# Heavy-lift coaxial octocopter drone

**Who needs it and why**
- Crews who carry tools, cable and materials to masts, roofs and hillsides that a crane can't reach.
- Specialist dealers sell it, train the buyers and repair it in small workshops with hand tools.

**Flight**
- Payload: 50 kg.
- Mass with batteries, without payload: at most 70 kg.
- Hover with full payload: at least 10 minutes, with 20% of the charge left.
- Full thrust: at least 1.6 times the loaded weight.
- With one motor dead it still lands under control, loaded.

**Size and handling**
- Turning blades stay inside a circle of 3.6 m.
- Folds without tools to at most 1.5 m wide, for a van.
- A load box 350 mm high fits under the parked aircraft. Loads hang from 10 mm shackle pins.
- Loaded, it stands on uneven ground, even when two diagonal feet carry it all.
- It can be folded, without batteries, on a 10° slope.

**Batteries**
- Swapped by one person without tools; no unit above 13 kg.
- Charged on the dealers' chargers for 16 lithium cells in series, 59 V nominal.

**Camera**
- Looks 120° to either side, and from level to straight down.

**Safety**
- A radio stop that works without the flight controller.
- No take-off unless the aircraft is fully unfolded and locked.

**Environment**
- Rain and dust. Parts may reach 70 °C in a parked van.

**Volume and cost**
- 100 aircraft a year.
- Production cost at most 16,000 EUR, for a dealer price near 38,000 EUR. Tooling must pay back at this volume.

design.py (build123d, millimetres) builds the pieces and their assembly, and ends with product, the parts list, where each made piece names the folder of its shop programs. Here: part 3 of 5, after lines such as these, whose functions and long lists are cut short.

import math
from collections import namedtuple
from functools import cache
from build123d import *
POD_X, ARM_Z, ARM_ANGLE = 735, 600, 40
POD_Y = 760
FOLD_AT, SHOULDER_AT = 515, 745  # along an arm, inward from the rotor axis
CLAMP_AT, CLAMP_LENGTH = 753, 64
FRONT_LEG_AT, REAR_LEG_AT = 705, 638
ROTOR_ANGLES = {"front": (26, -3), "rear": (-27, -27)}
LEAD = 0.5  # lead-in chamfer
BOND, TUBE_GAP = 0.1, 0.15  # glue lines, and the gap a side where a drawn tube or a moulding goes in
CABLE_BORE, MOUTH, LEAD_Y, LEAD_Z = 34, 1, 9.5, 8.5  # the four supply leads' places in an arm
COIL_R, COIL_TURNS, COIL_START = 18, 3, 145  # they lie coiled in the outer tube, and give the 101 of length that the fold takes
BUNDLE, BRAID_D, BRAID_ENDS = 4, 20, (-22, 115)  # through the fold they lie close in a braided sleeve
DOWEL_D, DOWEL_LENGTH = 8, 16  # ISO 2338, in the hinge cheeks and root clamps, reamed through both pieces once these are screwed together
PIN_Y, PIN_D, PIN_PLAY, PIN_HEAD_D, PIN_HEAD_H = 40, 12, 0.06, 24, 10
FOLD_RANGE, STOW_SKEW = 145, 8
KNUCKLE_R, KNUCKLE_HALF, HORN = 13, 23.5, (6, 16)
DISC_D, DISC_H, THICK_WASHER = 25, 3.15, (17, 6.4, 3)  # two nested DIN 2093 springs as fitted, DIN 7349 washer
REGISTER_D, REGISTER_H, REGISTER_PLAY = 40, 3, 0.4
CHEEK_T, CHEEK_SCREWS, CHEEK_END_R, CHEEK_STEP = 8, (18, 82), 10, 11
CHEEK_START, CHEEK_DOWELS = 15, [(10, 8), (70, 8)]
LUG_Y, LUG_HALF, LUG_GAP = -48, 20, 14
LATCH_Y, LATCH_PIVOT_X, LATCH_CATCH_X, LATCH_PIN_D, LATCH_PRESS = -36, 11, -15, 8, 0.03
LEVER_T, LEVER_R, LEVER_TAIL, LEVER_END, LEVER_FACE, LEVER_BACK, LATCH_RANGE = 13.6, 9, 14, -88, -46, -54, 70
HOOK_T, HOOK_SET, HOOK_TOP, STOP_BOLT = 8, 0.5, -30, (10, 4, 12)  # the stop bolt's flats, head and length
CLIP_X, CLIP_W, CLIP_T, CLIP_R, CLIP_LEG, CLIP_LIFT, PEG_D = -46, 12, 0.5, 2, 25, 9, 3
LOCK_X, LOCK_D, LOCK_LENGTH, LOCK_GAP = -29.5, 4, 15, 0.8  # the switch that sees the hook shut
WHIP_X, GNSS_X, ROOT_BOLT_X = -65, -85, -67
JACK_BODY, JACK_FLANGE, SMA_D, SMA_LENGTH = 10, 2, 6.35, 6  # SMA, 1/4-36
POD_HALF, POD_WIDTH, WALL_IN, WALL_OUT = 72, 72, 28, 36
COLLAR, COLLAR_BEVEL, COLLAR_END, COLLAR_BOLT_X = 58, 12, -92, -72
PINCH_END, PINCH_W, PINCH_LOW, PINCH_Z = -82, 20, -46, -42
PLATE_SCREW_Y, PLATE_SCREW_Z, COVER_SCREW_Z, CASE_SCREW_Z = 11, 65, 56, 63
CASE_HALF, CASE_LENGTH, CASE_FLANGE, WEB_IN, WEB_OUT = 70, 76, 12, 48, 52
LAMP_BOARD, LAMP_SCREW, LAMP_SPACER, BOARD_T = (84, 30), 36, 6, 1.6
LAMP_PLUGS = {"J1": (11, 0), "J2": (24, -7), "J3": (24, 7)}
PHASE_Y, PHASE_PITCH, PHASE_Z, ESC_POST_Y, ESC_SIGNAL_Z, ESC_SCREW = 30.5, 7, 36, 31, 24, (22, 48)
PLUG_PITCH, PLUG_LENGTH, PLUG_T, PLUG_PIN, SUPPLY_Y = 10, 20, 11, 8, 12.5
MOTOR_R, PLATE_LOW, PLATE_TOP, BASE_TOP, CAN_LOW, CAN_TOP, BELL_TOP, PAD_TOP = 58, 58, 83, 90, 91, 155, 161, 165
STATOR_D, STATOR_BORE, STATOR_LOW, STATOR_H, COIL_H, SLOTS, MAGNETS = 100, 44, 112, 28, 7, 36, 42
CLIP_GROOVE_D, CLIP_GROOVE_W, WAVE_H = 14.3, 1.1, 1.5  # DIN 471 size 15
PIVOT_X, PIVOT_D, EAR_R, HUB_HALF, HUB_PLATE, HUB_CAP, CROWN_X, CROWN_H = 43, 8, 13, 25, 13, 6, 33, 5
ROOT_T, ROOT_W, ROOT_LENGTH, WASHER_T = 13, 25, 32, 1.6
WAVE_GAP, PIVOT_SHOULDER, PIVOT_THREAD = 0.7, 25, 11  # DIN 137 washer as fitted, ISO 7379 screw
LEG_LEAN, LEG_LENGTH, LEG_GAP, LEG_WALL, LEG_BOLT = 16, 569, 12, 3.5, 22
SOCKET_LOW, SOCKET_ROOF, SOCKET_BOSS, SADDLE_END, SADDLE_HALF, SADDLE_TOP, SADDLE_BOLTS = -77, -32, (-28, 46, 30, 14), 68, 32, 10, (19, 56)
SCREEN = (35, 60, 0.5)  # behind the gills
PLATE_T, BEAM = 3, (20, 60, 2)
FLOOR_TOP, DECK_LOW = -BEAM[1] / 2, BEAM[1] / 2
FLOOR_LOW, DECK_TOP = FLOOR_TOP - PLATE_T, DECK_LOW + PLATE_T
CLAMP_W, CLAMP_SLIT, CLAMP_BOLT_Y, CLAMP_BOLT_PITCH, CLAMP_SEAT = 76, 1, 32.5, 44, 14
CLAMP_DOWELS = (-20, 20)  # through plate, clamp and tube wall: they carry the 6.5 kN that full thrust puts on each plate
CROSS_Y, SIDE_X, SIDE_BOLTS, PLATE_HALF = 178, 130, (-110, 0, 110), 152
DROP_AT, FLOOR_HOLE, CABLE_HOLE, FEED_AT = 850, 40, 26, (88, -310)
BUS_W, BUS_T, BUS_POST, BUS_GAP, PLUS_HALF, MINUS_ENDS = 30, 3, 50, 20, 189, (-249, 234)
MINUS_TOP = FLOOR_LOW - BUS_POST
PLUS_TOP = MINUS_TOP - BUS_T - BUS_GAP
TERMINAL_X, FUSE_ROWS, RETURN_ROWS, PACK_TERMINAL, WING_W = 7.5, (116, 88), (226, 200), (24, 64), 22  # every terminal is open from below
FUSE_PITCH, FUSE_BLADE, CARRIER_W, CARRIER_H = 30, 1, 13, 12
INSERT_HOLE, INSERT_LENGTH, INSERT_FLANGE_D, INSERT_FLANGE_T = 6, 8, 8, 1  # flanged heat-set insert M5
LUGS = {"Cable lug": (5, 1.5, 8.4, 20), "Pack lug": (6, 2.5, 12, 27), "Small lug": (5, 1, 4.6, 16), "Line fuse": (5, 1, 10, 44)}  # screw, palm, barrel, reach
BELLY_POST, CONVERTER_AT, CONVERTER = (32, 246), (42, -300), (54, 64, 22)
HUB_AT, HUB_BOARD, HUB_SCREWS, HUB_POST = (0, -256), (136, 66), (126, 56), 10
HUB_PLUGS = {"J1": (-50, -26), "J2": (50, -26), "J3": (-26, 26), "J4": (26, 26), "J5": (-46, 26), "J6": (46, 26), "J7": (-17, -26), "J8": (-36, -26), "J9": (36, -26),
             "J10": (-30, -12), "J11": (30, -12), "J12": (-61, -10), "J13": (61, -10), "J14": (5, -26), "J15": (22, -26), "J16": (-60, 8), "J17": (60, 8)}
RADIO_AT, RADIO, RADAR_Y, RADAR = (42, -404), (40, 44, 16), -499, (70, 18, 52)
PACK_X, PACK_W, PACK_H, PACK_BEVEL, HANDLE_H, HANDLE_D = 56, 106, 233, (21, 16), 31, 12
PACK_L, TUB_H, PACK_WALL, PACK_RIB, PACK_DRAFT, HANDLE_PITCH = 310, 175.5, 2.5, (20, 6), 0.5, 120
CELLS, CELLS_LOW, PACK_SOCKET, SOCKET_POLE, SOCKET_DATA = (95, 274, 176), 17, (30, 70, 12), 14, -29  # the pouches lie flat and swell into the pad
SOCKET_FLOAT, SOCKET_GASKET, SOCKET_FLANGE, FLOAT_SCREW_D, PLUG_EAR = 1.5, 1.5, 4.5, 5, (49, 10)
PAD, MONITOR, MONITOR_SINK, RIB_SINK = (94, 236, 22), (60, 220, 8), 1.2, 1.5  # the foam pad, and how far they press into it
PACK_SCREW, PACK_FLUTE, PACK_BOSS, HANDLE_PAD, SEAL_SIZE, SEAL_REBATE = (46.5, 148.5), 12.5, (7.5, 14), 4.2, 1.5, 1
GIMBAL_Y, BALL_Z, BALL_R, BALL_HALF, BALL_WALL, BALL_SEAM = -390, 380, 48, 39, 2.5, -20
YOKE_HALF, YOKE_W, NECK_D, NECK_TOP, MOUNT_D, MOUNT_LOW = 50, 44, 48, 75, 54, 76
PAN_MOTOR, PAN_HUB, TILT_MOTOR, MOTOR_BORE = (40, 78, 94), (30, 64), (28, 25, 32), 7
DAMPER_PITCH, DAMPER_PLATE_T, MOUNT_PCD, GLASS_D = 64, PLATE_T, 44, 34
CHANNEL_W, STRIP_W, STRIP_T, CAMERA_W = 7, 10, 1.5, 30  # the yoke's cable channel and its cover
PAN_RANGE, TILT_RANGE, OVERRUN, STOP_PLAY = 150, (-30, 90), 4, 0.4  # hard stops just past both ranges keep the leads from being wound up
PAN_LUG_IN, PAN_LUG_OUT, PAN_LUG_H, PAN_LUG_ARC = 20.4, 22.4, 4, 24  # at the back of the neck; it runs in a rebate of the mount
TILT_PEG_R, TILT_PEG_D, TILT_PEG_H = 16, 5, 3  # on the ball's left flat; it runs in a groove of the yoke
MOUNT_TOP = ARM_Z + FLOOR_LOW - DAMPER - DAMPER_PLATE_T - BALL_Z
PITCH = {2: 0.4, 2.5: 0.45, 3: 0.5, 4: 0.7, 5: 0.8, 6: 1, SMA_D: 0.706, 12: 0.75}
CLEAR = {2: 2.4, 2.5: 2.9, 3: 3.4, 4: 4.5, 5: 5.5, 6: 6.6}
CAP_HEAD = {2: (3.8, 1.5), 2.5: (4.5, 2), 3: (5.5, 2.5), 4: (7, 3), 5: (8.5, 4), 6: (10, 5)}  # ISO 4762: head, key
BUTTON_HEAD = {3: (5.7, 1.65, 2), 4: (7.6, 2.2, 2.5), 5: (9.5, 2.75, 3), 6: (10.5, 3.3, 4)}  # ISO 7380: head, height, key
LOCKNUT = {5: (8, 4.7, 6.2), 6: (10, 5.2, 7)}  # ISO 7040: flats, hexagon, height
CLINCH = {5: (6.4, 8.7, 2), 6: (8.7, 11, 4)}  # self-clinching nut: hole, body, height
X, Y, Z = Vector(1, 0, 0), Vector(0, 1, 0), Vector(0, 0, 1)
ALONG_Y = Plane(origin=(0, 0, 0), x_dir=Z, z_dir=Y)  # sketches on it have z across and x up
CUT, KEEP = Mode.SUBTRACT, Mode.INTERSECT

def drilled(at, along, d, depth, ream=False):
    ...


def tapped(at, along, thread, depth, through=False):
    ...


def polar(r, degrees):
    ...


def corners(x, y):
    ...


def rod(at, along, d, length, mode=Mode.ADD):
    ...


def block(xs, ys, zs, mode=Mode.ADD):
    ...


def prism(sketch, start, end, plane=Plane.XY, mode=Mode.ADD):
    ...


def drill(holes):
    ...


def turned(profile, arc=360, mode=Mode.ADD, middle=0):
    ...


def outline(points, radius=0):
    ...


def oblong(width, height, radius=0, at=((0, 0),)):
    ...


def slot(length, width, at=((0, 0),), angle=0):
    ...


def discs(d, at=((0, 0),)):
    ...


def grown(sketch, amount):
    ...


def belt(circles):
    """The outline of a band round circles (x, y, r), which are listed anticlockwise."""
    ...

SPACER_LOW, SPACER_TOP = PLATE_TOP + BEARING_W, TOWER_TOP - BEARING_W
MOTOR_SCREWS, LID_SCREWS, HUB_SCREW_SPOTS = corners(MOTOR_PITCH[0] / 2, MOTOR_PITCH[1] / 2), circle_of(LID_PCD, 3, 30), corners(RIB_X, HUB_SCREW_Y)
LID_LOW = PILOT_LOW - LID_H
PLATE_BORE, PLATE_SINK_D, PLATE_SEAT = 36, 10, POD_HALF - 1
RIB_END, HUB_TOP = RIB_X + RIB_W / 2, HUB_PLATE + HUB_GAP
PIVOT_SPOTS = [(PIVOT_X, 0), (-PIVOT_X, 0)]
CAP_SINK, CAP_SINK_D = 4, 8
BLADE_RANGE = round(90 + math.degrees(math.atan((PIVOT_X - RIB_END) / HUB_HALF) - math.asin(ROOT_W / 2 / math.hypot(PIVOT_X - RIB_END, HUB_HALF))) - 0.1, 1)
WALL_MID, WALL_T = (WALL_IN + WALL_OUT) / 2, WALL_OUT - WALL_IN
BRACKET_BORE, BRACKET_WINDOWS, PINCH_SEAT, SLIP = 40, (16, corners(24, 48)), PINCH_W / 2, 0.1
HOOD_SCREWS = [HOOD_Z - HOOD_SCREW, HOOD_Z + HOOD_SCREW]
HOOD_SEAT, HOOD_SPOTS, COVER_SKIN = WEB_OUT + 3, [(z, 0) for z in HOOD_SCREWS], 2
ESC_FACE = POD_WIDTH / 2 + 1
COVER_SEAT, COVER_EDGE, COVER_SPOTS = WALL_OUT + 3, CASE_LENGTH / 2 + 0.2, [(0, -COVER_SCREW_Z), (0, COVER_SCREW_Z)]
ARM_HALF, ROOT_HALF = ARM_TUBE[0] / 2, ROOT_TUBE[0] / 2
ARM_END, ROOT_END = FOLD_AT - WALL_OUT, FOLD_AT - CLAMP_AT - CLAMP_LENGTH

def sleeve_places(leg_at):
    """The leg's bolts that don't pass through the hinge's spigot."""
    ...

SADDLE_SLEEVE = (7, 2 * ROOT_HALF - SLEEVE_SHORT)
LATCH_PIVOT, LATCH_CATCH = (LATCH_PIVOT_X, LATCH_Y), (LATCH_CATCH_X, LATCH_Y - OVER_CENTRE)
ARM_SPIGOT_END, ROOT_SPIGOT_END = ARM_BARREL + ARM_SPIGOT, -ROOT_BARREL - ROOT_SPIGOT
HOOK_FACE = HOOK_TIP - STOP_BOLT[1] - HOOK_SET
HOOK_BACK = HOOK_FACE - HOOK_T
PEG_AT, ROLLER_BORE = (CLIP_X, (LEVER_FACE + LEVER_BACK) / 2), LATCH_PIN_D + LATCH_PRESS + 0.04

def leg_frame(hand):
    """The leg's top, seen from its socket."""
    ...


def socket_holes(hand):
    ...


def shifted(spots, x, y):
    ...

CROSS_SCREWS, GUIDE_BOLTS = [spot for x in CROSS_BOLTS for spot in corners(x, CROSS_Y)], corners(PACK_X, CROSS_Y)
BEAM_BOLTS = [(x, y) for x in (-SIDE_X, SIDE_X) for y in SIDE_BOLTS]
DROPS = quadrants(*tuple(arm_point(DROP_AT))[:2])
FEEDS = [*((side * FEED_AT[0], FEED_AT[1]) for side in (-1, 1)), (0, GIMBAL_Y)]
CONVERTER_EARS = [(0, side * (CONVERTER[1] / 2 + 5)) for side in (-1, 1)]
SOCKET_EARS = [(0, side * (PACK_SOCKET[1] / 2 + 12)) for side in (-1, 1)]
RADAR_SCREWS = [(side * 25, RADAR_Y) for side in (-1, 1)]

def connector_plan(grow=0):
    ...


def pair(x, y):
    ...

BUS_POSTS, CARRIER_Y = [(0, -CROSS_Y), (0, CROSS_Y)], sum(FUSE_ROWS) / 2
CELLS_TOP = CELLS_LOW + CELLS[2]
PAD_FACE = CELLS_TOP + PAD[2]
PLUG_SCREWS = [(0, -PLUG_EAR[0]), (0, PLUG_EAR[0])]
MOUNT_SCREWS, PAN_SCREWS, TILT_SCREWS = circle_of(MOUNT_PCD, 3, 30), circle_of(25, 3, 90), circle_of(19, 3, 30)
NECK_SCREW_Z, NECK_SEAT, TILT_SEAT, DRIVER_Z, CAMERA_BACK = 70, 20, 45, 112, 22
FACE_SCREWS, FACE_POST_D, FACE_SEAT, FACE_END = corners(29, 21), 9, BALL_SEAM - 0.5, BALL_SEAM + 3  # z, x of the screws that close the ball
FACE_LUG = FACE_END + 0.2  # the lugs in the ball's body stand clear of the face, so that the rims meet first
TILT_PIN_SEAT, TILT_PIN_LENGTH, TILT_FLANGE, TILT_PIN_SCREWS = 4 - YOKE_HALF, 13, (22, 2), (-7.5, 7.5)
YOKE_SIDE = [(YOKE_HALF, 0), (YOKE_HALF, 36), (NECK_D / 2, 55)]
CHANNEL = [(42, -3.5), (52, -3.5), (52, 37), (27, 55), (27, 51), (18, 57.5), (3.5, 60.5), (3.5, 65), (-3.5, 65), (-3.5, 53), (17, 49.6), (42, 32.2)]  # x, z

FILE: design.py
def pan_lug_section(play=0):
    inner, outer, top = PAN_LUG_IN - play, PAN_LUG_OUT + play, NECK_TOP + PAN_LUG_H + 2 * play
    return [(inner, NECK_TOP), (outer, NECK_TOP), (outer, top), (inner, top)]


def tilt_groove():
    """The peg's way from stop to stop, and its way in from below."""
    (up, down), width = TILT_RANGE, TILT_PEG_D + 2 * STOP_PLAY
    way = CenterArc((0, 0), TILT_PEG_R, up - OVERRUN - 90, down - up + 2 * OVERRUN)
    with BuildSketch() as s:
        SlotArc(way, width)
        add(oblong(width, TILT_PEG_R, at=[(0, -1.5 * TILT_PEG_R)]))
    return s.sketch


@cache
def make_gimbal_mount():
    d, low, top = PAN_MOTOR
    with BuildPart() as p:
        turned([(d / 2 + 0.3, MOUNT_LOW), (NECK_D / 2, MOUNT_LOW), (MOUNT_D / 2, MOUNT_LOW + 5), (MOUNT_D / 2, MOUNT_TOP), (MOUNT_D / 2 - 2.5, MOUNT_TOP),
                (MOUNT_D / 2 - 2.5, top + 3), (5, top + 3), (5, top), (d / 2 + 0.3, top)])
        turned(pan_lug_section(STOP_PLAY), 2 * (PAN_RANGE + OVERRUN) + PAN_LUG_ARC, CUT, middle=90)
        prism(discs(7.5, MOUNT_SCREWS), MOUNT_TOP - 14, MOUNT_TOP)
        prism(discs(7, [(-13, 0), (13, 0)]), top + 3, DRIVER_Z)
        drill([*(drilled((x, y, MOUNT_TOP), -Z, 2.2, 11) for x, y in MOUNT_SCREWS), *(drilled((x, y, top + 3), -Z, CLEAR[3], 3) for x, y in PAN_SCREWS),
               *(drilled((x, 0, DRIVER_Z), -Z, 2.2, 10) for x in (-13, 13)), drilled((0, -12, top + 3), -Z, 5, 3)])
    return p.part


def strip_section(play=0):
    """The skin of the yoke's right arm and shoulder."""
    side = outline([(YOKE_HALF, -20), *YOKE_SIDE[1:], (0, YOKE_SIDE[2][1]), (0, -20)])
    return (side - grown(side, -STRIP_T - play)) & outline([(NECK_D / 2 + 1 - play, -5 - play), (60, -5 - play), (60, 60), (NECK_D / 2 + 1 - play, 60)])

@cache
def make_yoke_cover():
    with BuildPart() as p:
        prism(strip_section(), -STRIP_W / 2, STRIP_W / 2, Plane.XZ)
    return p.part


@cache
def make_yoke():
    with BuildPart() as p:
        prism(outline([*YOKE_SIDE, *((-x, z) for x, z in YOKE_SIDE[::-1])]), -YOKE_W / 2, YOKE_W / 2, Plane.XZ)
        fillet([e for e in p.edges() if e.center().Z > 1 and abs(e.center().Y) > 1], 3)
        rod((-YOKE_HALF, 0, 0), X, YOKE_W - 0.2, 2 * YOKE_HALF)
        rod((0, 0, 40), Z, NECK_D, NECK_TOP - 40)
        with BuildPart(mode=CUT):
            Sphere(BALL_R + 1)
            rod((0, 0, 0), -Y, 2 * math.sqrt(BALL_R**2 - BALL_SEAM**2) + 1, BALL_R)  # the ball's face passes here
            block((-BALL_HALF - 1, BALL_HALF + 1), (-BALL_R - 2, BALL_R + 2), (-BALL_R - 2, BALL_R + 2), KEEP)
        drill([drilled((0, 0, NECK_TOP), -Z, PAN_HUB[0] + 0.3, NECK_TOP - PAN_HUB[1], True), drilled((TILT_PIN_SEAT, 0, 0), X, 8.05, 7, True),
               drilled((-YOKE_HALF, 0, 0), X, TILT_FLANGE[0] + 0.4, TILT_PIN_SEAT + YOKE_HALF), *(drilled((TILT_PIN_SEAT, y, 0), X, 1.7, 5) for y in TILT_PIN_SCREWS),
               *(h for side in (-1, 1) for h in (drilled((0, side * NECK_D / 2, NECK_SCREW_Z), -Y * side, 6.2, NECK_D / 2 - NECK_SEAT), drilled((0, side * NECK_SEAT, NECK_SCREW_Z), -Y * side, CLEAR[3], 6))),
               *(h for y, z in TILT_SCREWS for h in (drilled((YOKE_HALF, y, z), -X, 5.2, YOKE_HALF - TILT_SEAT), drilled((TILT_SEAT, y, z), -X, CLEAR[2.5], 6)))])
        prism(outline(CHANNEL), -CHANNEL_W / 2, CHANNEL_W / 2, Plane.XZ, CUT)
        prism(strip_section(BOND), -STRIP_W / 2 - BOND, STRIP_W / 2 + BOND, Plane.XZ, CUT)
        rod((BALL_HALF, 0, 0), X, MOTOR_BORE - 0.2, 5, CUT)
        turned(pan_lug_section(), PAN_LUG_ARC, middle=90)
        prism(tilt_groove(), -BALL_HALF - TILT_PEG_H - 2 * STOP_PLAY, -BALL_HALF, Plane.YZ, CUT)
    return p.part


def ball(depth):
    with BuildPart() as p:
        Sphere(BALL_R - depth, rotation=(0, 90, 0))
        block((depth - BALL_HALF, BALL_HALF - depth), (-BALL_R, BALL_R), (-BALL_R, BALL_R), KEEP)
    return p.part


TILT_BEARING_SEAT = drilled((-BALL_HALF, 0, 0), X, 19.05, 6)  # ISO 15 size 698, bonded


def ball_room(depth, posts, start, end):
    """The ball's inside, less the posts that its screws need."""
    with BuildPart() as p:
        add(ball(depth))
        prism(posts, start, end, ALONG_Y, CUT)
    return p.part


def ball_mouth(play=0):
    """The opening of the ball's body at the seam, less that play all round."""
    return discs(2 * (math.sqrt((BALL_R - BALL_WALL) ** 2 - BALL_SEAM**2) - play)) & oblong(2 * BALL_R, 2 * (BALL_HALF - BALL_WALL - play))


@cache
def make_ball_seal():
    """It lies in a rebate of the body's rim, drawn as the face squeezes it, by a third."""
    with BuildPart() as p:
        prism(ball_mouth(-SEAL_SIZE) - ball_mouth(), BALL_SEAM, BALL_SEAM + SEAL_REBATE, ALONG_Y)
    return p.part


@cache
def make_tilt_pin():
    """Two screws hold its flange to the yoke, and a screw turned into its end draws it out."""
    wide, high = TILT_FLANGE
    with BuildPart() as p:
        turned([(0, -high), (wide / 2, -high), (wide / 2, 0), (4, 0), (4, TILT_PIN_LENGTH - LEAD), (4 - LEAD, TILT_PIN_LENGTH), (0, TILT_PIN_LENGTH)])
        drill([*(drilled((x, 0, -high), Z, CLEAR[2], high) for x in TILT_PIN_SCREWS), tapped((0, 0, -high), Z, 4, 8)])
    return p.part


@cache
def make_ball_body():
    d, face, _ = TILT_MOTOR
    with BuildPart() as p:
        add(ball(0))
        add(ball_room(BALL_WALL, oblong(24, FACE_POST_D, at=corners(36.5, 21)), FACE_LUG, -6), mode=CUT)  # leaves lugs for the face's screws
        split(bisect_by=Plane.XZ.offset(-BALL_SEAM), keep=Keep.BOTTOM)
        prism(ball_mouth(-SEAL_SIZE), BALL_SEAM - 1, BALL_SEAM + SEAL_REBATE, ALONG_Y, CUT)  # the seal's rebate
        rod((face - 3, 0, 0), X, d + 5, BALL_HALF - face + 2)
        rod((1 - BALL_HALF, 0, 0), X, 22, 6.5)
        rod((-BALL_HALF, 0, -TILT_PEG_R), -X, TILT_PEG_D, TILT_PEG_H)
        for z in (-10, 10):
            rod((0, CAMERA_BACK, z), Y, 10, 22.5)
        drill([drilled((BALL_HALF, 0, 0), -X, d + 1, BALL_HALF - face), drilled((face, 0, 0), -X, MOTOR_BORE, 3), *(drilled((face, y, 0), -X, CLEAR[2], 3) for y in (-6, 6)),
               TILT_BEARING_SEAT, drilled((-BALL_HALF, 0, 0), X, 17, 8), *(drilled((x, FACE_LUG, z), Y, 2.2, 8) for z, x in FACE_SCREWS),
               *(h for z in (-10, 10) for h in (drilled((0, BALL_R, z), -Y, 6.2, BALL_R - CAMERA_BACK - 4), drilled((0, CAMERA_BACK + 4, z), -Y, CLEAR[3], 4)))])
    return p.part


GLASS_Y = -42


@cache
def make_ball_face():
    with BuildPart() as p:
        add(ball(0))
        split(bisect_by=Plane.XZ.offset(-BALL_SEAM))
        add(ball_room(BALL_WALL + 2, discs(FACE_POST_D, FACE_SCREWS), -BALL_R, BALL_SEAM + 1), mode=CUT)
        mouth = ball_mouth(0.2)
        prism(mouth - grown(mouth, -1.6), BALL_SEAM - 4, FACE_END, ALONG_Y)  # spigot
        prism(discs(FACE_POST_D - 1, FACE_SCREWS), BALL_SEAM - 2, FACE_END, ALONG_Y)  # the screw posts' ends
        rod((0, GLASS_Y + 3, 0), -Y, GLASS_D + 4, 4.5)
        drill([drilled((0, -BALL_R, 0), Y, GLASS_D + 0.4, BALL_R + GLASS_Y), drilled((0, GLASS_Y, 0), Y, GLASS_D - 5, 6),
               *(h for z, x in FACE_SCREWS for h in (drilled((x, -BALL_R, z), Y, 6.2, BALL_R + FACE_SEAT), drilled((x, FACE_SEAT, z), Y, CLEAR[3], 4)))])
    return p.part


# ================================================================ bought parts
def hexagon(flats):
    with BuildSketch() as s:
        RegularPolygon(flats / 2, 6, major_radius=False)
    return s.sketch


@cache
def make_cap_screw(d, length):
    head, key = CAP_HEAD[d]
    with BuildPart() as p:
        turned([(0, -length), (d / 2, -length), (d / 2, 0), (head / 2, 0), (head / 2, 0.9 * d), (head / 2 - 0.08 * d, d), (0, d)])
        prism(hexagon(key), 0.45 * d, d, mode=CUT)
    return p.part


@cache
def make_button_screw(d, length):
    head, high, key = BUTTON_HEAD[d]
    with BuildPart() as p:
        turned([(0, -length), (d / 2, -length), (d / 2, 0), (head / 2, 0), (head / 2, 0.15 * high), (0.45 * head, 0.4 * high), (0.21 * head, high), (0, high)])
        prism(hexagon(key), 0.3 * high, high, mode=CUT)
    return p.part


@cache
def make_stop_bolt():
    flats, head, length = STOP_BOLT
    with BuildPart() as p:
        prism(hexagon(flats), 0, head)
        rod((0, 0, 0), -Z, 6, length)
    return p.part


@cache
def make_thin_nut():
    with BuildPart() as p:
        prism(hexagon(10) - discs(6), 0, 3)
    return p.part


@cache
def make_clinch_nut(d):
    hole, body, high = CLINCH[d]
    with BuildPart() as p:
        turned([(d / 2, -0.9), (hole / 2, -0.9), (hole / 2, 0), (body / 2, 0), (body / 2, high), (d / 2, high)])
    return p.part


@cache
def make_insert():
    with BuildPart() as p:  # its knurl, which melts into the wall of the hole, is not drawn
        prism(discs(INSERT_HOLE) - discs(5), -INSERT_LENGTH, 0)
        prism(discs(INSERT_FLANGE_D) - discs(5), -INSERT_FLANGE_T, 0)
    return p.part


@cache
def make_lug(name):
    screw, palm, barrel, reach = LUGS[name]
    with BuildPart() as p:
        prism(belt([(0, 0, screw + 0.5), (screw + 4, 0, barrel / 3)]) - discs(screw + 0.3), 0, palm)
        rod((screw + 2, 0, barrel / 2 + 0.2), X, barrel, reach - screw - 2)
    return p.part


@cache
def make_branch_fuse():
    with BuildPart() as p:
        prism(oblong(FUSE_PITCH + 11, 12, 2) - discs(5.3, pair(FUSE_PITCH / 2, 0)), 0, FUSE_BLADE)
        prism(oblong(16, 12), FUSE_BLADE, 8)
    return p.part


@cache
def make_gill_screen():
    with BuildPart() as p:
        prism(oblong(*SCREEN[:2], 3), 0, SCREEN[2])
    return p.part


@cache
def make_tapping_screw(d, length):
    with BuildPart() as p:
        turned([(0, -length), (0.1 * d, -length), (d / 2, 0.8 * d - length), (d / 2, 0), (0.95 * d, 0), (0.95 * d, 0.48 * d), (0.62 * d, 0.83 * d), (0, 0.83 * d)])
        prism(oblong(d, 0.22 * d) + oblong(0.22 * d, d), 0.4 * d, d, mode=CUT)
    return p.part


@cache
def make_pivot_screw():
    with BuildPart() as p:
        rod((0, 0, 0), Z, 13, 5.5)
        rod((0, 0, 0), -Z, PIVOT_D - 0.03, PIVOT_SHOULDER)
        rod((0, 0, -PIVOT_SHOULDER), -Z, 6, PIVOT_THREAD)
        prism(hexagon(4), 2.2, 5.5, mode=CUT)
    return p.part


@cache
def make_locknut(d):
    flats, high, whole = LOCKNUT[d]
    with BuildPart() as p:
        prism(hexagon(flats), 0, high)
        rod((0, 0, high), Z, 0.92 * flats, whole - high)
        rod((0, 0, 0), Z, d, whole, CUT)
    return p.part


@cache
def make_dowel(d, length):
    with BuildPart() as p:
        rod((0, 0, 0), Z, d, length)
        chamfer(p.edges().filter_by(GeomType.CIRCLE), d / 10)
    return p.part


@cache
def make_circlip():
    with BuildPart() as p:
        prism(discs(19.5, [(0.6, 0)]) + discs(5, [(-9.2, -3), (-9.2, 3)]) - discs(CLIP_GROOVE_D) - oblong(8, 1.6, at=[(-10, 0)]) - discs(1.7, [(-9.6, -3), (-9.6, 3)]), 0, 1)
    return p.part


@cache
def make_post(plan, across, length, thread, stud):
    """A standoff, insulator or rubber damper that stands on z = 0: tapped on top, with a stud or a second thread below."""
    with BuildPart() as p:
        prism(plan(across), 0, length)
        rod((0, 0, length), -Z, thread, min(2.4 * thread, length - 4), CUT)
        rod((0, 0, 0), -Z, thread, stud) if stud else rod((0, 0, 0), Z, thread, 2.4 * thread, CUT)
    return p.part


def post_threads(length, thread, stud):
    below = thread_of(True, thread, (0, 0, 0), (0, 0, -stud)) if stud else thread_of(False, thread, (0, 0, 0), (0, 0, 2.4 * thread))
    return [thread_of(False, thread, (0, 0, length), (0, 0, length - min(2.4 * thread, length - 4))), below]


def thread_of(male, d, start, end):
    return {"male": male, "d": d, "pitch": PITCH[d], "from": list(start), "to": list(end)}


@cache
def make_grommet(hole):
    with BuildPart() as p:
        r, lip = hole / 2, hole / 2 + 2
        turned([(r - 2, -1.5), (lip, -1.5), (lip, 0), (r, 0), (r, PLATE_T), (lip, PLATE_T), (lip, PLATE_T + 1.5), (r - 2, PLATE_T + 1.5)])
    return p.part


@cache
def make_antenna_jack():
    with BuildPart() as p:
        rod((0, 0, 0), -Z, 6, JACK_BODY)
        prism(hexagon(9), 0, JACK_FLANGE)
        rod((0, 0, JACK_FLANGE), Z, SMA_D, SMA_LENGTH)
    return p.part


@cache
def make_gnss_antenna():
    """Its origin lies on the jack's flange, which its skirt hides."""
    with BuildPart() as p:
        with Locations((0, 0, -JACK_FLANGE)):
            Cone(19.5, 16.5, 68, align=(Align.CENTER, Align.CENTER, Align.MIN))
        fillet(p.edges().sort_by(Axis.Z)[-1], 4)
        rod((0, 0, 0), -Z, 12, JACK_FLANGE, CUT)
        rod((0, 0, 0), Z, SMA_D, SMA_LENGTH + 1.5, CUT)
    return p.part


@cache
def make_whip_antenna():
    with BuildPart() as p:
        turned([(0, 0), (5, 0), (5, 16), (4, 20), (4, 107), (2.5, 109), (0, 109)])
        rod((0, 0, 0), Z, SMA_D, SMA_LENGTH + 1.5, CUT)
    return p.part


def module(size, ears, screw, fins=0):
    """A sealed box on z = 0 with screw ears."""
    with BuildPart() as p:
        prism(oblong(*size[:2], 3), 0, size[2])
        for x, y in ears:
            prism(belt([(x, y, 5), (0.6 * x, 0.6 * y, 5)]), 0, EAR_T)
        if fins:
            prism(oblong(2.5, size[1], at=[((k - (fins - 1) / 2) * 5, 0) for k in range(fins)]), size[2] - 4, size[2], mode=CUT)
        drill([drilled((x, y, EAR_T), -Z, CLEAR[screw], EAR_T) for x, y in ears])
    return p.part


EAR_T = 3


@cache
def make_radar():
    with BuildPart() as p:
        prism(oblong(*RADAR[:2], 2), 0, RADAR[2])
        drill([drilled((x, 0, 0), Z, 3, 7) for x, _ in RADAR_SCREWS])
    return p.part


SOCKET_DROP, POLE_LENGTH = SOCKET_GASKET + SOCKET_FLANGE, 8


@cache
def make_pack_socket():
    """It floats on two shoulder screws, and its nose stops 1.5 short of the plug's floor."""
    with BuildPart() as p:
        prism(oblong(PACK_SOCKET[0] + 16, PACK_SOCKET[1] + 38, 4) - discs(FLOAT_SCREW_D + 2 * SOCKET_FLOAT, SOCKET_EARS), -SOCKET_FLANGE, 0)
        prism(connector_plan(), 0, PLATE_T + PACK_SOCKET[2])
        chamfer(p.edges().group_by(Axis.Z)[-1], 2)
        prism(discs(14, [(0, -SOCKET_POLE), (0, SOCKET_POLE)]) + oblong(12, 6, at=[(0, SOCKET_DATA)]), -SOCKET_FLANGE - POLE_LENGTH, -SOCKET_FLANGE)
    return p.part


@cache
def make_socket_gasket():
    with BuildPart() as p:
        prism(connector_plan(7) - connector_plan(SOCKET_FLOAT), 0, SOCKET_GASKET)
    return p.part


@cache
def make_float_screw():
    with BuildPart() as p:
        rod((0, 0, 0), Z, 12, 2.5)
        rod((0, 0, 0), -Z, FLOAT_SCREW_D, SOCKET_DROP)
        rod((0, 0, -SOCKET_DROP), -Z, 3, PLATE_T)
        prism(hexagon(2.5), 0.5, 2.5, mode=CUT)
    return p.part


@cache
def make_pack_plug():
    with BuildPart() as p:
        prism(oblong(41.5, 84, 2), PACK_WALL, CELLS_LOW - 2)
        prism(slot(2 * PLUG_EAR[0] + 9, 9, angle=90) - discs(3.2, PLUG_SCREWS), PLUG_EAR[1], PLUG_EAR[1] + EAR_T)
        prism(connector_plan(0.2), PACK_WALL, PACK_SOCKET[2], mode=CUT)
    return p.part


@cache
def make_cells():
    with BuildPart() as p:
        prism(oblong(*CELLS[:2], 3), 0, CELLS[2])
        seams = [spot for k in range(1, 16) for spot in pair(CELLS[1] / 2, k * CELLS[2] / 16)]
        prism(oblong(4, 0.6, at=seams), -CELLS[0] / 2, CELLS[0] / 2, Plane.YZ, CUT)
    return p.part


@cache
def make_pack_board():
    with BuildPart() as p:
        prism(oblong(*MONITOR[:2], 3), 0, MONITOR[2])
    return p.part


@cache
def make_cell_pad():
    with BuildPart() as p:
        prism(oblong(*PAD[:2]), CELLS_TOP, PAD_FACE)
    return p.part


@cache
def make_pack_switch():
    with BuildPart() as p:
        rod((0, 0, 0), Z, 15, 1.5)
        rod((0, 0, 0), -Z, 12, 18)
    return p.part


@cache
def make_switch_nut():
    with BuildPart() as p:
        prism(hexagon(18) - discs(12), 0, 6)
    return p.part


@cache
def make_handle():
    with BuildPart() as p:
        with BuildLine() as way:
            FilletPolyline(*((0, side * HANDLE_PITCH / 2, z) for side, z in ((-1, 0), (-1, HANDLE_H - HANDLE_D / 2), (1, HANDLE_H - HANDLE_D / 2), (1, 0))), radius=HANDLE_D)
        with BuildSketch(Plane((0, -HANDLE_PITCH / 2, 0))):
            Circle(HANDLE_D / 2)
        sweep(path=way.line)
        drill([drilled((0, y, 0), Z, 5, 11) for y in (-HANDLE_PITCH / 2, HANDLE_PITCH / 2)])
    return p.part


@cache
def make_pan_stator():
    d, low, top = PAN_MOTOR
    with BuildPart() as p:
        prism(discs(d) - discs(MOTOR_BORE), low, top)
        drill([drilled((x, y, top), -Z, 3, 7) for x, y in PAN_SCREWS])
    return p.part


@cache
def make_pan_rotor():
    with BuildPart() as p:
        prism(discs(PAN_HUB[0]) - discs(MOTOR_BORE), PAN_HUB[1], PAN_MOTOR[1])
        drill([drilled((0, side * PAN_HUB[0] / 2, NECK_SCREW_Z), -Y * side, 3, 9) for side in (-1, 1)])
    return p.part


@cache
def make_tilt_stator():
    with BuildPart() as p:
        prism(discs(TILT_MOTOR[0]) - discs(MOTOR_BORE), TILT_MOTOR[2], BALL_HALF + 1, Plane.YZ)
        drill([drilled((BALL_HALF + 1, y, z), -X, 2.5, 6) for y, z in TILT_SCREWS])
    return p.part


@cache
def make_tilt_rotor():
    with BuildPart() as p:
        prism(discs(TILT_MOTOR[0]) - discs(MOTOR_BORE), *TILT_MOTOR[1:], Plane.YZ)
        drill([drilled((TILT_MOTOR[1], y, 0), X, 2, 5) for y in (-6, 6)])
    return p.part


@cache
def make_gimbal_driver():
    with BuildPart() as p:
        prism(oblong(33, 18, 2) - discs(3.2, [(-13, 0), (13, 0)]), 0, BOARD_T)
        block((-8, 8), (-7, 7), (BOARD_T, 6))
    return p.part


@cache
def make_camera():
    with BuildPart() as p:
        prism(oblong(36, CAMERA_W, 3), -22, CAMERA_BACK, ALONG_Y)
        rod((0, -22, 0), -Y, 26, 16)
        drill([drilled((0, CAMERA_BACK, z), -Y, 3, 8) for z in (-10, 10)])
    return p.part


@cache
def make_glass():
    with BuildPart() as p:
        rod((0, GLASS_Y, 0), -Y, GLASS_D, 2)
    return p.part


# ================================================================ putting it together
places, bodies, joins, joints, stops, drives, springs, limbs, cables = {}, {"frame": []}, [], [], [], [], [], [], []
HERE = Location()


class Bench:
    """A group that is built aside. Places and ways are given in its frame."""

    def __init__(self, name, frame, body="frame"):
        self.name, self.frame, self.body, self.steps = name, frame, body, []

    def point(self, spot):
        return (self.frame * Pos(spot)).position

    def way(self, way):
        return [round(v, 6) for v in self.point(way) - self.frame.position]

    def copies(self, piece, at, body=None):
        names = []
        for place in at:
            places.setdefault(piece, []).append(self.frame * place)
            names.append(f"{piece}-{len(places[piece])}")
        bodies.setdefault(body or self.body, []).extend(names)
        return names

    def step(self, names, way, travel, **more):
        self.steps.append({"put": names, **({"from": self.way(way), "travel": travel} if way else {}), **more})
        return names

    def put(self, piece, at=HERE, way=None, travel=30, body=None):
        return self.step(self.copies(piece, [at], body), way, travel)[0]

    def put_all(self, piece, at, way, travel=30, body=None):
        return self.step(self.copies(piece, at, body), way, travel)

    def screw(self, piece, spots, way, travel=None, body=None):
        """Screws, nuts or washers that come from that way and seat on the spots."""
        length = piece.rpartition("x")[2]
        return self.put_all(piece, [Plane(spot, z_dir=way).location for spot in spots], way, travel or 12 + (float(length) if length[0].isdigit() else 0), body)

    def reach_in(self, piece, at, *moves):
        """A piece that leaves its place by several straight moves."""
        return self.step(self.copies(piece, [at]), None, 0, path=[self.way(move) for move in moves])[0]

    def bearing(self, name, at, way, inner_body, outer_body=None, travel=20):
        return self.step([*self.copies(f"{name} inner ring", [at], inner_body), *self.copies(f"{name} outer ring", [at], outer_body)], way, travel)

    def take(self, other, way, travel, **more):
        self.steps.append({"group": other.name, "steps": other.steps})
        self.step([f"@{other.name}"], way, travel, **more)


def level(spots, z):
    return [(x, y, z) for x, y in spots]


def standing(spots, z, turn=(0, 0, 0)):
    return [Location(spot, turn) for spot in level(spots, z)]


def hinge(name, on, moves, at, axis, **more):
    joints.append({"name": name, "type": "hinge", "on": on, "moves": moves, "at": list(at), "axis": list(axis), **more})


def lead(d, finish, route, bend=3.1):
    """A cable along (body, corner) pairs, with bends of that many diameters."""
    points = [Vector(spot) for _, spot in route]
    ways = [(b - a).normalized() for a, b in zip(points, points[1:])]
    through = [(route[0][0], points[0], ways[0])]
    for (body, _), spot, before, after in zip(route[1:], points[1:], ways, ways[1:]):
        back = bend * d * math.tan(math.radians(before.get_angle(after)) / 2)
        through += [(body, spot - before * back, before), (body, spot + after * back, after)] if back > 0.5 else [(body, spot, after)]
    through.append((route[-1][0], points[-1], ways[-1]))
    cables.append({"d": d, "finish": finish, "through": [[body, [round(v, 2) for v in spot], [round(v, 4) for v in way]] for body, spot, way in through]})


def on(bench, *spots, body=None):
    return [(body or bench.body, bench.point(spot)) for spot in spots]


def beside(route, step):
    return [(body, spot + step) for body, spot in route]


FLIP, TURN = Rot(180, 0, 0), Rot(0, 0, 180)
RED, BLACK, GREY = "red rubber", "black rubber", "dark grey rubber"
SUPPLY_D, PHASE_D, PACK_LEAD_D, SIGNAL_D, THIN_D = 6.8, 6, 10, 4.5, 2.8
Arm = namedtuple("Arm", "name side end hand heading frame")
ARMS = [Arm(f"{end_name} {side_name}", side, end, -side * end, heading, Location((side * POD_X, end * POD_Y, ARM_Z), (0, 0, heading)))
        for end_name, end in (("front", -1), ("rear", 1)) for side_name, side in (("left", -1), ("right", 1)) for heading in [end * (90 + side * (ARM_ANGLE - 90))]]
craft = Bench("aircraft", Pos(0, 0, ARM_Z))


def fold_frame(arm, handed=True):
    return arm.frame * Pos(-FOLD_AT, 0, 0) * (FLIP if handed and arm.hand < 0 else HERE)


def spin(arm, up):
    """Seen from above, +1 is anticlockwise: neighbours, and the two rotors of a pod, turn against each other, and diagonal pods are alike."""
    return arm.hand * up


def rotor_heading(arm, up):
    return arm.side * ROTOR_ANGLES["front" if arm.end < 0 else "rear"][up < 0]


def rotor_frame(arm, up):
    return Pos(arm.frame.position) * Rot(0, 0, rotor_heading(arm, up)) * (FLIP if up < 0 else HERE)


def fit_motor(arm, level_name, up):
    name, frame = f"{arm.name} {level_name}", arm.frame * (FLIP if up < 0 else HERE)
    motor, bell = Bench(f"{name} motor", frame, f"{arm.name} arm"), Bench(f"{name} bell", rotor_frame(arm, up), f"{name} rotor")
    base = motor.put("Motor base")
    motor.put("Wave washer", Pos(0, 0, SPACER_TOP - WAVE_H), Z, 20)
    stator = motor.put("Stator", way=Z, travel=50)
    can = bell.put("Motor can")
    magnets = bell.put("Magnet ring", way=Z, travel=50)
    cap = bell.put("Bell cap", way=Z, travel=12)
    shaft = bell.put("Motor shaft", way=Z, travel=95)
    floating = bell.bearing("Motor bearing", Pos(0, 0, SPACER_TOP), -Z, bell.body, motor.body, 75)  # each is pressed on by its inner ring, and its outer ring slips in
    motor.take(bell, Z, 80)
    motor.put("Bearing spacer", Pos(0, 0, SPACER_LOW), -Z, 65, bell.body)
    fixed = motor.bearing("Motor bearing", Pos(0, 0, PLATE_TOP), -Z, bell.body)
    clip = motor.put("Circlip", Pos(0, 0, PLATE_TOP - 1), -Z, 10, bell.body)
    motor.put("Bearing cover", way=-Z, travel=10)
    motor.screw("Button screw M3x12", level(LID_SCREWS, LID_LOW), -Z)
    plate = motor.put("Motor plate", way=-Z, travel=15)
    motor.screw("Cap screw M5x20", level(MOTOR_SCREWS, PLATE_SEAT), -Z, 40)
    joins.append([motor.put("Phase sleeve", way=-Z, travel=40), plate, "glue"])
    joins.extend([[stator, base, "glue"], [magnets, can, "glue"], [cap, can, "glue"], [shaft, cap, "press"], [clip, shaft, "snap"],
                  [floating[0], shaft, "press"], [fixed[0], shaft, "press"], [fixed[1], base, "glue"]])
    hinge(bell.body, motor.body, bell.body, frame.position, Z)
    drives.append({"joint": bell.body, "by": [stator, magnets], "rated": 9, "peak": 16, "speed": 21600})
    for k in (-1, 0, 1):
        plug = Vector(k * PLUG_PITCH, PLUG_LENGTH - ESC_POST_Y, PHASE_Z)  # across the pod, in the far controller
        lead(PHASE_D, BLACK, on(motor, (k * PHASE_PITCH, PHASE_Y, STATOR_LOW - COIL_H), (k * PHASE_PITCH, PHASE_Y, PHASE_Z), plug + Y * 4, plug))
    return motor


def stowed(arm):
    """The joints' values with this arm's blades laid back along it."""
    values = {}
    for level_name, up in (("upper", 1), ("lower", -1)):
        turn = (arm.heading - rotor_heading(arm, up)) % 180 - 90
        way = 85 if (arm.heading + 180 - rotor_heading(arm, up) - turn) % 360 < 180 else -85
        skew = arm.hand * STOW_SKEW * (up < 0)  # clears the leg
        values |= {f"{arm.name} {level_name} rotor": turn + skew, f"{arm.name} {level_name} blade 1": way, f"{arm.name} {level_name} blade 2": -way}
    return values


def fit_rotor(arm, level_name, up):
    name, flip = f"{arm.name} {level_name}", FLIP if up < 0 else HERE
    rotor = Bench(f"{name} propeller", rotor_frame(arm, up) * Pos(0, 0, PAD_TOP), f"{name} rotor")
    hub = rotor.put("Hub")
    washers = rotor.screw("Friction washer", level(PIVOT_SPOTS, HUB_PLATE), Z, 25)
    for k, (x, _) in enumerate(PIVOT_SPOTS):
        body = f"{name} blade {k + 1}"
        place = Location((x, 0, HUB_PLATE + WASHER_T + ROOT_T / 2), (0, 0, 180 * k)) * flip
        copy, _ = rotor.step([*rotor.copies("Blade CCW" if spin(arm, up) > 0 else "Blade CW", [place], body), *rotor.copies("Blade bush", [place * Pos(0, 0, -ROOT_T / 2)], body)], Z, 30)
        hinge(body, rotor.body, body, rotor.point((x, 0, HUB_PLATE)), Z, range=[-BLADE_RANGE, BLADE_RANGE], holds_by=[washers[k], copy])
        stops.extend({"joint": body, "at": way * BLADE_RANGE, "between": [copy, hub]} for way in (-1, 1))
    rotor.screw("Friction washer", level(PIVOT_SPOTS, HUB_TOP - WAVE_GAP - WASHER_T), Z)
    rotor.screw("Blade spring", level(PIVOT_SPOTS, HUB_TOP - WAVE_GAP), Z)
    rotor.put("Hub cap", Pos(0, 0, HUB_TOP), Z, 10)
    rotor.screw("Pivot screw", level(PIVOT_SPOTS, HUB_TOP + HUB_CAP), Z, 45)
    craft.take(rotor, Z * up, 20)
    rotor.steps = craft.steps
    rotor.screw("Cap screw M4x45", level(HUB_SCREW_SPOTS, HUB_TOP + HUB_CAP + CROWN_H - CAP_SINK), Z)


def fit_pod(arm):
    pod = Bench(f"{arm.name} pod", arm.frame, f"{arm.name} arm")
    bracket = pod.put("Pod bracket")
    for level_name, up in (("upper", 1), ("lower", -1)):
        pod.take(fit_motor(arm, level_name, up), Z * up, 25)
    pod.screw("Cap screw M5x20", [(-WALL_OUT, y, z) for y, z in corners(PLATE_SCREW_Y, PLATE_SCREW_Z)], -X)
    pod.put("Pod wall", way=X, travel=40)
    pod.screw("Cap screw M5x20", [(WALL_OUT, y, z) for y, z in corners(PLATE_SCREW_Y, PLATE_SCREW_Z)], X)
    for side, level_name in ((1, "lower"), (-1, "upper")):
        case = Bench(f"{arm.name} {level_name} controller", arm.frame * (TURN if side < 0 else HERE), pod.body)
        case.put("Controller case")
        case.put("Speed controller", way=-Y, travel=45)  # on thermal paste
        case.screw("Cap screw M3x16", [(x, ESC_FACE, z) for x, z in corners(*ESC_SCREW)], -Y)
        case.put("Capacitor hood", way=Y, travel=30)
        case.screw("Cap screw M3x12", [(0, HOOD_SEAT, z) for z in HOOD_SCREWS], Y, 40)
        pod.take(case, Y * side, 40)
        pod.screw("Cap screw M4x25", [(x, side * WEB_OUT, z) for x, z in corners(WALL_MID, CASE_SCREW_Z)], Y * side, 40)
    pod.put("Collar cover", TURN, -X, 65)
    pod.screw("Cap screw M4x10", [(-COVER_SEAT, 0, z) for _, z in COVER_SPOTS], -X, 40)
    return pod, bracket


def close_pod(pod):
    """With the arm hung and its leads drawn in from the pod, all is plugged through the window of the pod wall."""
    pod.steps, lamp_x, back = craft.steps, WALL_OUT + LAMP_SPACER, 13.5
    controllers = {side: f"Speed controller-{len(places['Speed controller']) - (side > 0)}" for side in (1, -1)}
    for side, turn in ((1, FLIP * TURN), (-1, TURN)):
        joins.append([pod.reach_in("Phase plug", turn, -Y * side * back, Z * side * PHASE_Z, X * 90), controllers[side], "press"])
    for side, turn, plug in ((1, HERE, "J2"), (-1, TURN, "J3")):
        joins.append([pod.reach_in("Supply plug", turn, -Y * side * back, X * 90), controllers[side], "press"])
        z, y = LAMP_PLUGS[plug]
        lead(THIN_D, GREY, on(pod, (lamp_x, -y, z), (0, -y, z), (0, side * ESC_POST_Y, ESC_SIGNAL_Z)))
    pod.put_all("Lamp spacer", [Plane((WALL_OUT, 0, z), z_dir=X).location for z in (-LAMP_SCREW, LAMP_SCREW)], X)
    pod.put("Lamp board", Plane((lamp_x, 0, 0), x_dir=Z, z_dir=X).location, X)
    pod.screw("Cap screw M3x16", [(lamp_x + BOARD_T, 0, z) for z in (-LAMP_SCREW, LAMP_SCREW)], X)
    cover = pod.put("Lamp cover", way=X)
    joins.append([pod.put("Lens", way=X), cover, "glue"])
    pod.screw("Cap screw M4x10", [(COVER_SEAT, 0, z) for _, z in COVER_SPOTS], X, 40)


def leg_at(arm):
    return FRONT_LEG_AT if arm.end < 0 else REAR_LEG_AT


def fit_root(arm):
    root, upright = Bench(f"{arm.name} root", fold_frame(arm)), Bench("", fold_frame(arm, False))
    upright.steps = root.steps
    root_tube = upright.put("Front root" if arm.end < 0 else "Rear root")
    half = root.put("Root hinge", way=X, travel=75)
    joins.append([half, root_tube, "glue"])
    for way, turn in ((1, HERE), (-1, FLIP)):
        joins.append([root.put("Hinge bush", Pos(0, PIN_Y, way * KNUCKLE_HALF) * turn, Z * way, 25), half, "press"])
    joins.append([root.reach_in("Lock switch", Plane((LOCK_X, HOOK_TOP + LOCK_GAP, 0), z_dir=Y).location, Y * 20, X * 60), half, "glue"])
    joins.append([root.put("Fold liner", Plane((-REGISTER_H - LEAD, 0, 0), z_dir=-X).location, X, 35), half, "glue"])
    root.put("Latch roller", Pos(*LATCH_CATCH, -LEVER_T / 2), -Y, 25)
    joins.append([root.put("Latch pin", Pos(*LATCH_CATCH, -LUG_HALF), Z, 50), half, "press"])
    clip = root.put("Latch clip", Plane((CLIP_X, -ROOT_HALF, 0), x_dir=Z * arm.hand, z_dir=-Y).location, -Y)
    root.screw("Button screw M4x10", [(CLIP_X, -ROOT_HALF - CLIP_T, 0)], -Y, 45)
    if arm.end < 0:
        root.screw("Cap screw M6x65", [(ROOT_BOLT_X, -ROOT_HALF, 0)], -Y)
        root.screw("Locknut M6", [(ROOT_BOLT_X, ROOT_HALF, 0)], Y, 20)
        for piece, x, way, turn in (("GNSS antenna", GNSS_X, 1, HERE), ("Link antenna", WHIP_X, -1, FLIP)):  # each jack's pigtail is fed in ahead of it
            upright.put("Antenna jack", Pos(x, 0, way * ROOT_HALF) * turn, Z * way, 20)
            upright.put(piece, Pos(x, 0, way * (ROOT_HALF + JACK_FLANGE)) * turn, Z * way, 20)
    middle = ROOT_END + CLAMP_LENGTH / 2
    clamps = {way: upright.put("Root clamp", Pos(middle, 0, 0) * turn, Z * way, 35) for way, turn in ((1, HERE), (-1, FLIP))}
    for way, clamp in clamps.items():
        joins.append([clamp, root_tube, "clamp"])
        upright.screw("Cap screw M4x25", [(middle, way * CLAMP_BOLT_Y, way * CLAMP_SEAT)], Z * way, 50)
    for way, clamp in clamps.items():  # with the clamps tight, a jig guides drill and reamer through both of them and the tube
        dowels = upright.screw("Dowel", [(middle + x, 0, way * (DECK_TOP - DOWEL_LENGTH)) for x in CLAMP_DOWELS], Z * way, 25)
        joins.extend([dowel, seat, "press"] for dowel in dowels for seat in (clamp, root_tube))
    joins.extend([copy, root_tube, "glue"] for copy in upright.screw("Saddle sleeve", [(x, -SADDLE_SLEEVE[1] / 2, 0) for x in sleeve_places(leg_at(arm))], Y, 60))
    craft.take(root, Z, 170)
    return half, clip

def fit_leg(arm):
    leg = Bench(f"{arm.name} leg", arm.frame * Pos(-leg_at(arm), 0, 0))
    top, hole = leg_frame(arm.hand), socket_holes(arm.hand)[-1]
    leg.put("Leg socket A" if arm.hand > 0 else "Leg socket B")
    down = -Plane(top).z_dir
    shank = leg.put("Leg", top, down, 60)
    leg.screw("Cap screw M6x60", [hole.at], -hole.along)
    joins.append([leg.put("Foot", top * Pos(0, 0, -LEG_LENGTH), down, 45), shank, "glue"])
    craft.take(leg, -Z, 45)
    leg.steps = craft.steps
    leg.screw("Cap screw M6x75", [(x, -arm.hand * SADDLE_HALF, 0) for x in SADDLE_BOLTS], -Y * arm.hand)
    leg.screw("Locknut M6", [(x, arm.hand * SADDLE_HALF, 0) for x in SADDLE_BOLTS], Y * arm.hand, 15)


def fit_arm(arm, root_half, clip):
    body, latch = f"{arm.name} arm", f"{arm.name} latch"
    outer, upright = Bench(f"{arm.name} outer arm", fold_frame(arm), body), Bench("", fold_frame(arm, False), body)
    upright.steps = outer.steps
    arm_tube, half = outer.put("Arm tube"), outer.put("Arm hinge", way=-X, travel=70)
    joins.append([outer.put("Fold liner", Plane((-REGISTER_H, 0, 0), z_dir=X).location, -X, 20), half, "glue"])
    for way, z in ((Z, ARM_HALF), (-Z, -ARM_HALF - CHEEK_T)):
        outer.put("Hinge cheek", Pos(0, 0, z), way, 15)
        outer.screw("Button screw M5x16", [Vector(x, 0, 0) + way * (ARM_HALF + CHEEK_T) for x in CHEEK_SCREWS], way)
    for way in (Z, -Z):  # a jig holds the cheeks by the pin's bores, and guides drill and reamer through both of them and the hinge
        joins.extend([dowel, half, "press"] for dowel in outer.screw("Dowel", [Vector(spot) + way * (ARM_HALF + CHEEK_T - DOWEL_LENGTH) for spot in CHEEK_DOWELS], way, 20))
    pod, bracket = fit_pod(arm)
    outer.take(pod, X, 70)
    upright.screw("Cap screw M5x65", [(FOLD_AT + COLLAR_BOLT_X, -arm.hand * COLLAR / 2, 0)], -Y * arm.hand)
    upright.screw("Locknut M5", [(FOLD_AT + COLLAR_BOLT_X, arm.hand * COLLAR / 2, 0)], Y * arm.hand)
    upright.screw("Cap screw M4x20", [(FOLD_AT + COLLAR_BOLT_X, PINCH_SEAT, PINCH_Z)], Y)
    craft.take(outer, Vector(outer.way(X)), 45)
    outer.steps = upright.steps = craft.steps
    pin_y, cheek_top = arm.hand * PIN_Y, ARM_HALF + CHEEK_T
    upright.put("Hinge pin", Pos(0, pin_y, cheek_top), Z, 75)
    upright.screw("Disc springs", [(0, pin_y, -cheek_top)], -Z)
    upright.screw("Thick washer", [(0, pin_y, -cheek_top - DISC_H)], -Z)
    upright.screw("Button screw M6x12", [(0, pin_y, -cheek_top - DISC_H - THICK_WASHER[2])], -Z)
    hook = Bench(f"{arm.name} lever", outer.frame, latch)
    lever, head = hook.put("Latch lever"), Plane((HOOK_FACE + HOOK_SET, LATCH_Y, 0), x_dir=Z, z_dir=X)
    hook.reach_in("Stop bolt", head.location, X * (STOP_BOLT[2] + 0.5), Y * 25)
    hook.screw("Thin nut M6", [(HOOK_BACK, LATCH_Y, 0)], -X, 60)
    peg, = hook.screw("Latch peg", [(*PEG_AT, -arm.hand * LEVER_T / 2)], Z * arm.hand, 20)
    outer.take(hook, -Y, 45)
    joins.extend([[half, arm_tube, "glue"], [bracket, arm_tube, "clamp"], [peg, lever, "press"], [outer.put("Latch pin", Pos(*LATCH_PIVOT, -LUG_HALF), Z, 50), half, "press"]])
    fold, catch, leg_x = f"{arm.name} fold", f"{arm.name} catch", LEVER_T / 2 + 0.1 + CLIP_T / 2
    hinge(fold, "frame", body, outer.point((0, PIN_Y, 0)), outer.way(Z), range=[0, FOLD_RANGE], after={latch: LATCH_RANGE, **stowed(arm)},
          holds_by=[f"{piece}-{len(places['Hinge cheek'])}" for piece in ("Hinge bush", "Hinge cheek")])
    hinge(latch, body, latch, outer.point((*LATCH_PIVOT, 0)), outer.way(Z), range=[0, LATCH_RANGE], after={catch: CLIP_LIFT}, holds_by=[clip, peg])
    leaf = Bench("", places["Latch clip"][ARMS.index(arm)])
    limbs.append({"name": catch, "of": clip, "box": [[leg_x - 1, -CLIP_W, CLIP_R + 1], [leg_x + 10, CLIP_W, 2 * CLIP_LEG]],
                  "at": list(leaf.point((leg_x, 0, CLIP_R + 1))), "axis": leaf.way(Y), "range": [0, CLIP_LIFT]})
    stops.extend([*({"joint": fold, "at": at, "between": [half, root_half]} for at in (0, FOLD_RANGE)), {"joint": latch, "at": LATCH_RANGE, "between": [lever, half]}])
    close_pod(pod)


def hub_plug(name, above=0):
    return HUB_AT[0] + HUB_PLUGS[name][0], HUB_AT[1] + HUB_PLUGS[name][1], DECK_TOP + HUB_POST + BOARD_T + above


def to_hub(name, height):
    return on(craft, (*hub_plug(name)[:2], height), hub_plug(name))


def coil(y, z):
    start, end, steps = COIL_START - FOLD_AT, COLLAR_BOLT_X - 16, 6 * COIL_TURNS
    return [(start + (end - start) * k / steps, *(polar(COIL_R, math.degrees(math.atan2(z, y)) + 60 * k) if k % steps else (y, z))) for k in range(steps + 1)]


def terminal(piece, spot, toward):
    """Screws a lug up against that spot, and gives the place where its lead leaves."""
    screw, palm, barrel, reach = LUGS[piece]
    seat = Plane(spot, x_dir=(toward[0] - spot[0], toward[1] - spot[1], 0), z_dir=-Z)
    craft.put(piece, seat.location, -Z, 8)
    craft.screw("Button screw M5x10" if screw == 5 else "Button screw M6x12", [seat.offset(palm).origin], -Z, 50)
    return seat.from_local_coords((reach, 0, barrel / 2 + 0.2))


def wire_arm(arm):
    pod, right = Bench("", arm.frame, f"{arm.name} arm"), arm.side > 0
    near, far = (x - FOLD_AT for x in BRAID_ENDS)

    def through_arm(y, z, close):
        return [*on(pod, (ROOT_BOLT_X - 5 - FOLD_AT, y, z), (near, *close), body="frame"), *on(pod, (far, *close), *coil(y, z))]

    for y, z in corners(LEAD_Y, LEAD_Z)[::-1]:
        drop, row = pod.point((-DROP_AT - z * 0.9, y, z)) - Z * ARM_Z, y * arm.hand > 0
        spot = (arm.side * TERMINAL_X, arm.end * RETURN_ROWS[row], MINUS_TOP - BUS_T)
        if z > 0:
            craft.put("Branch fuse", Pos(arm.side * (TERMINAL_X + FUSE_PITCH / 2), arm.end * FUSE_ROWS[row], PLUS_TOP - BUS_T) * FLIP, -Z)
            inlet, spot = ((arm.side * x, arm.end * FUSE_ROWS[row], PLUS_TOP - BUS_T - FUSE_BLADE) for x in (TERMINAL_X, TERMINAL_X + FUSE_PITCH))
            craft.screw("Button screw M5x10", [inlet], -Z)
        lug, plug_y = terminal("Cable lug", spot, tuple(drop)), math.copysign(SUPPLY_Y, y)
        lead(SUPPLY_D, RED if z > 0 else BLACK, [*on(craft, lug, (drop.X, drop.Y, lug.Z), drop), *through_arm(y, z, (math.copysign(BUNDLE, y), math.copysign(BUNDLE, z))),
                                                 *on(pod, (-WALL_IN, plug_y, z), (-PLUG_T / 2, plug_y, z))])
    # The sleeve is tied to the leads at both ends. A shock cord from its outer end to the collar's bolt, 230 long when free, draws them back in as the arm unfolds.
    lead(BRAID_D, "black nylon", [*on(pod, (near, 0, 0), body="frame"), *on(pod, (far, 0, 0))])
    lead(4, "white nylon", on(pod, (far, 0, -BRAID_D / 2), (COIL_START - FOLD_AT, 0, -LEAD_Z), (COLLAR_BOLT_X - 2.5, 0, 0)))
    plug = f"J{3 + right + 2 * (arm.end > 0)}"

    def from_hub(inboard, z):
        rise, x, low = pod.point((-DROP_AT - inboard, -2.2, 0)), arm.side * (SIDE_X - 9.5 + 0.7 * inboard), DECK_TOP + 5.5
        start = beside(to_hub(plug, (66 if arm.end < 0 else 76) - inboard)[::-1], X * arm.side * inboard)
        if arm.end < 0:
            return [*start, *on(craft, (rise.X, rise.Y, 66 - inboard), (rise.X, rise.Y, z))]
        return [*start, *on(craft, (arm.side * 100, -235, 76 - inboard), (x, -165, low), (x, 175, low), (rise.X, rise.Y, low + 2 + inboard), (rise.X, rise.Y, z))]

    z = LAMP_PLUGS["J1"][0]
    lead(SIGNAL_D, GREY, [*from_hub(0, z), *on(pod, (GNSS_X - FOLD_AT, -2.2, z), body="frame"), *through_arm(0, z, (0, 0)), *on(pod, (WALL_OUT + LAMP_SPACER, 0, z))])
    y = arm.hand * (HOOK_TOP + LOCK_GAP + LOCK_LENGTH - 1)
    lead(2, GREY, [*from_hub(5, 0), *on(pod, (-CLAMP_AT, -2.2, 0), (ROOT_SPIGOT_END - 100 - FOLD_AT, y, 6.5), (ROOT_SPIGOT_END - 8 - FOLD_AT, 0.95 * y, 6.5), (ROOT_BOLT_X - FOLD_AT, 0.95 * y, 4.5),
                                        (LOCK_X - LOCK_D / 2 - FOLD_AT, y, 0), body="frame")])
    if arm.end < 0:
        for module_side, x, z, along, height in ((-1, GNSS_X, 7.5, -5, 84), (1, WHIP_X, -7.5, 5, 88)):
            rise, port = pod.point((-DROP_AT - along, 2.2, 0)), (module_side * RADIO_AT[0] + arm.side * 12, RADIO_AT[1] + 17)
            lead(THIN_D, BLACK, [*on(craft, (*port, DECK_TOP + RADIO[2]), (*port, 78), (rise.X, rise.Y, height), (rise.X, rise.Y, z)),
                                 *on(pod, (x - FOLD_AT, 1.5, z), (x - FOLD_AT, 1.5, math.copysign(ROOT_HALF - JACK_BODY, z)), body="frame")])


def fit_floor():
    floor = craft.put("Floor plate", Pos(0, 0, FLOOR_LOW))
    joins.extend([copy, floor, "snap"] for copy in craft.put_all("Floor grommet", standing(DROPS, FLOOR_LOW), Z, 12))
    joins.extend([copy, floor, "snap"] for copy in craft.put_all("Cable grommet", standing(FEEDS, FLOOR_LOW), Z, 12))
    craft.put_all("Crossbeam", standing([(0, -CROSS_Y), (0, CROSS_Y)], 0), Z)
    joins.extend([copy, floor, "glue"] for copy in craft.put_all("Socket gasket", standing(pair(PACK_X, 0), FLOOR_LOW - SOCKET_GASKET), -Z))
    craft.put_all("Pack socket", standing(pair(PACK_X, 0), FLOOR_LOW - SOCKET_GASKET), -Z)
    craft.put_all("Converter", standing(pair(*CONVERTER_AT), FLOOR_LOW, (180, 0, 0)), -Z)
    for side in (-1, 1):
        craft.screw("Float screw", level(shifted(SOCKET_EARS, side * PACK_X, 0), FLOOR_LOW - SOCKET_DROP), -Z, 25)
        craft.screw("Cap screw M3x6", level(shifted(CONVERTER_EARS, side * CONVERTER_AT[0], CONVERTER_AT[1]), FLOOR_LOW - EAR_T), -Z, 30)
        feed, z = (side * FEED_AT[0], FEED_AT[1]), FLOOR_LOW - 14
        lead(4, GREY, [*on(craft, (side * (CONVERTER_AT[0] + CONVERTER[0] / 2), feed[1], z), (*feed, z), (*feed, 66)), *to_hub("J2" if side > 0 else "J1", 66)])
        port, feed, z = (side * PACK_X, SOCKET_DATA), (side * (FEED_AT[0] + 6), FEED_AT[1]), FLOOR_LOW - SOCKET_DROP - POLE_LENGTH
        belly = level([port, (side * 110, -150), (side * 110, -260), feed], z - 12)
        lead(THIN_D, GREY, [*on(craft, (*port, z), *belly, (*feed, 62)), *to_hub("J17" if side > 0 else "J16", 62)])
    craft.put_all("Bus post", standing(BUS_POSTS, FLOOR_LOW, (180, 0, 0)), -Z)
    craft.screw("Cap screw M5x16", level(BUS_POSTS, FLOOR_TOP + BEAM[2]), Z, 80)
    craft.put_all("Belly post", standing(corners(*BELLY_POST), FLOOR_LOW, (180, 0, 0)), -Z)
    craft.put("Radar", Pos(0, RADAR_Y, FLOOR_TOP), Z)
    craft.screw("Cap screw M3x8", level(RADAR_SCREWS, FLOOR_LOW), -Z)
    craft.put_all("Side beam", standing([(-SIDE_X, 0), (SIDE_X, 0)], 0, (0, 0, 90)), Z)
    craft.screw("Beam sleeve", level(CROSS_SCREWS + GUIDE_BOLTS + BEAM_BOLTS, FLOOR_TOP), Z, 65)


def fit_bar(piece, top, nuts):
    bench = Bench(piece.lower(), craft.frame)
    bar = bench.put(piece, Pos(0, 0, top))
    for d, spots in nuts.items():
        joins.extend([nut, bar, "press"] for nut in bench.screw(f"Clinch nut M{d}", level(spots, top), Z))
    return bench
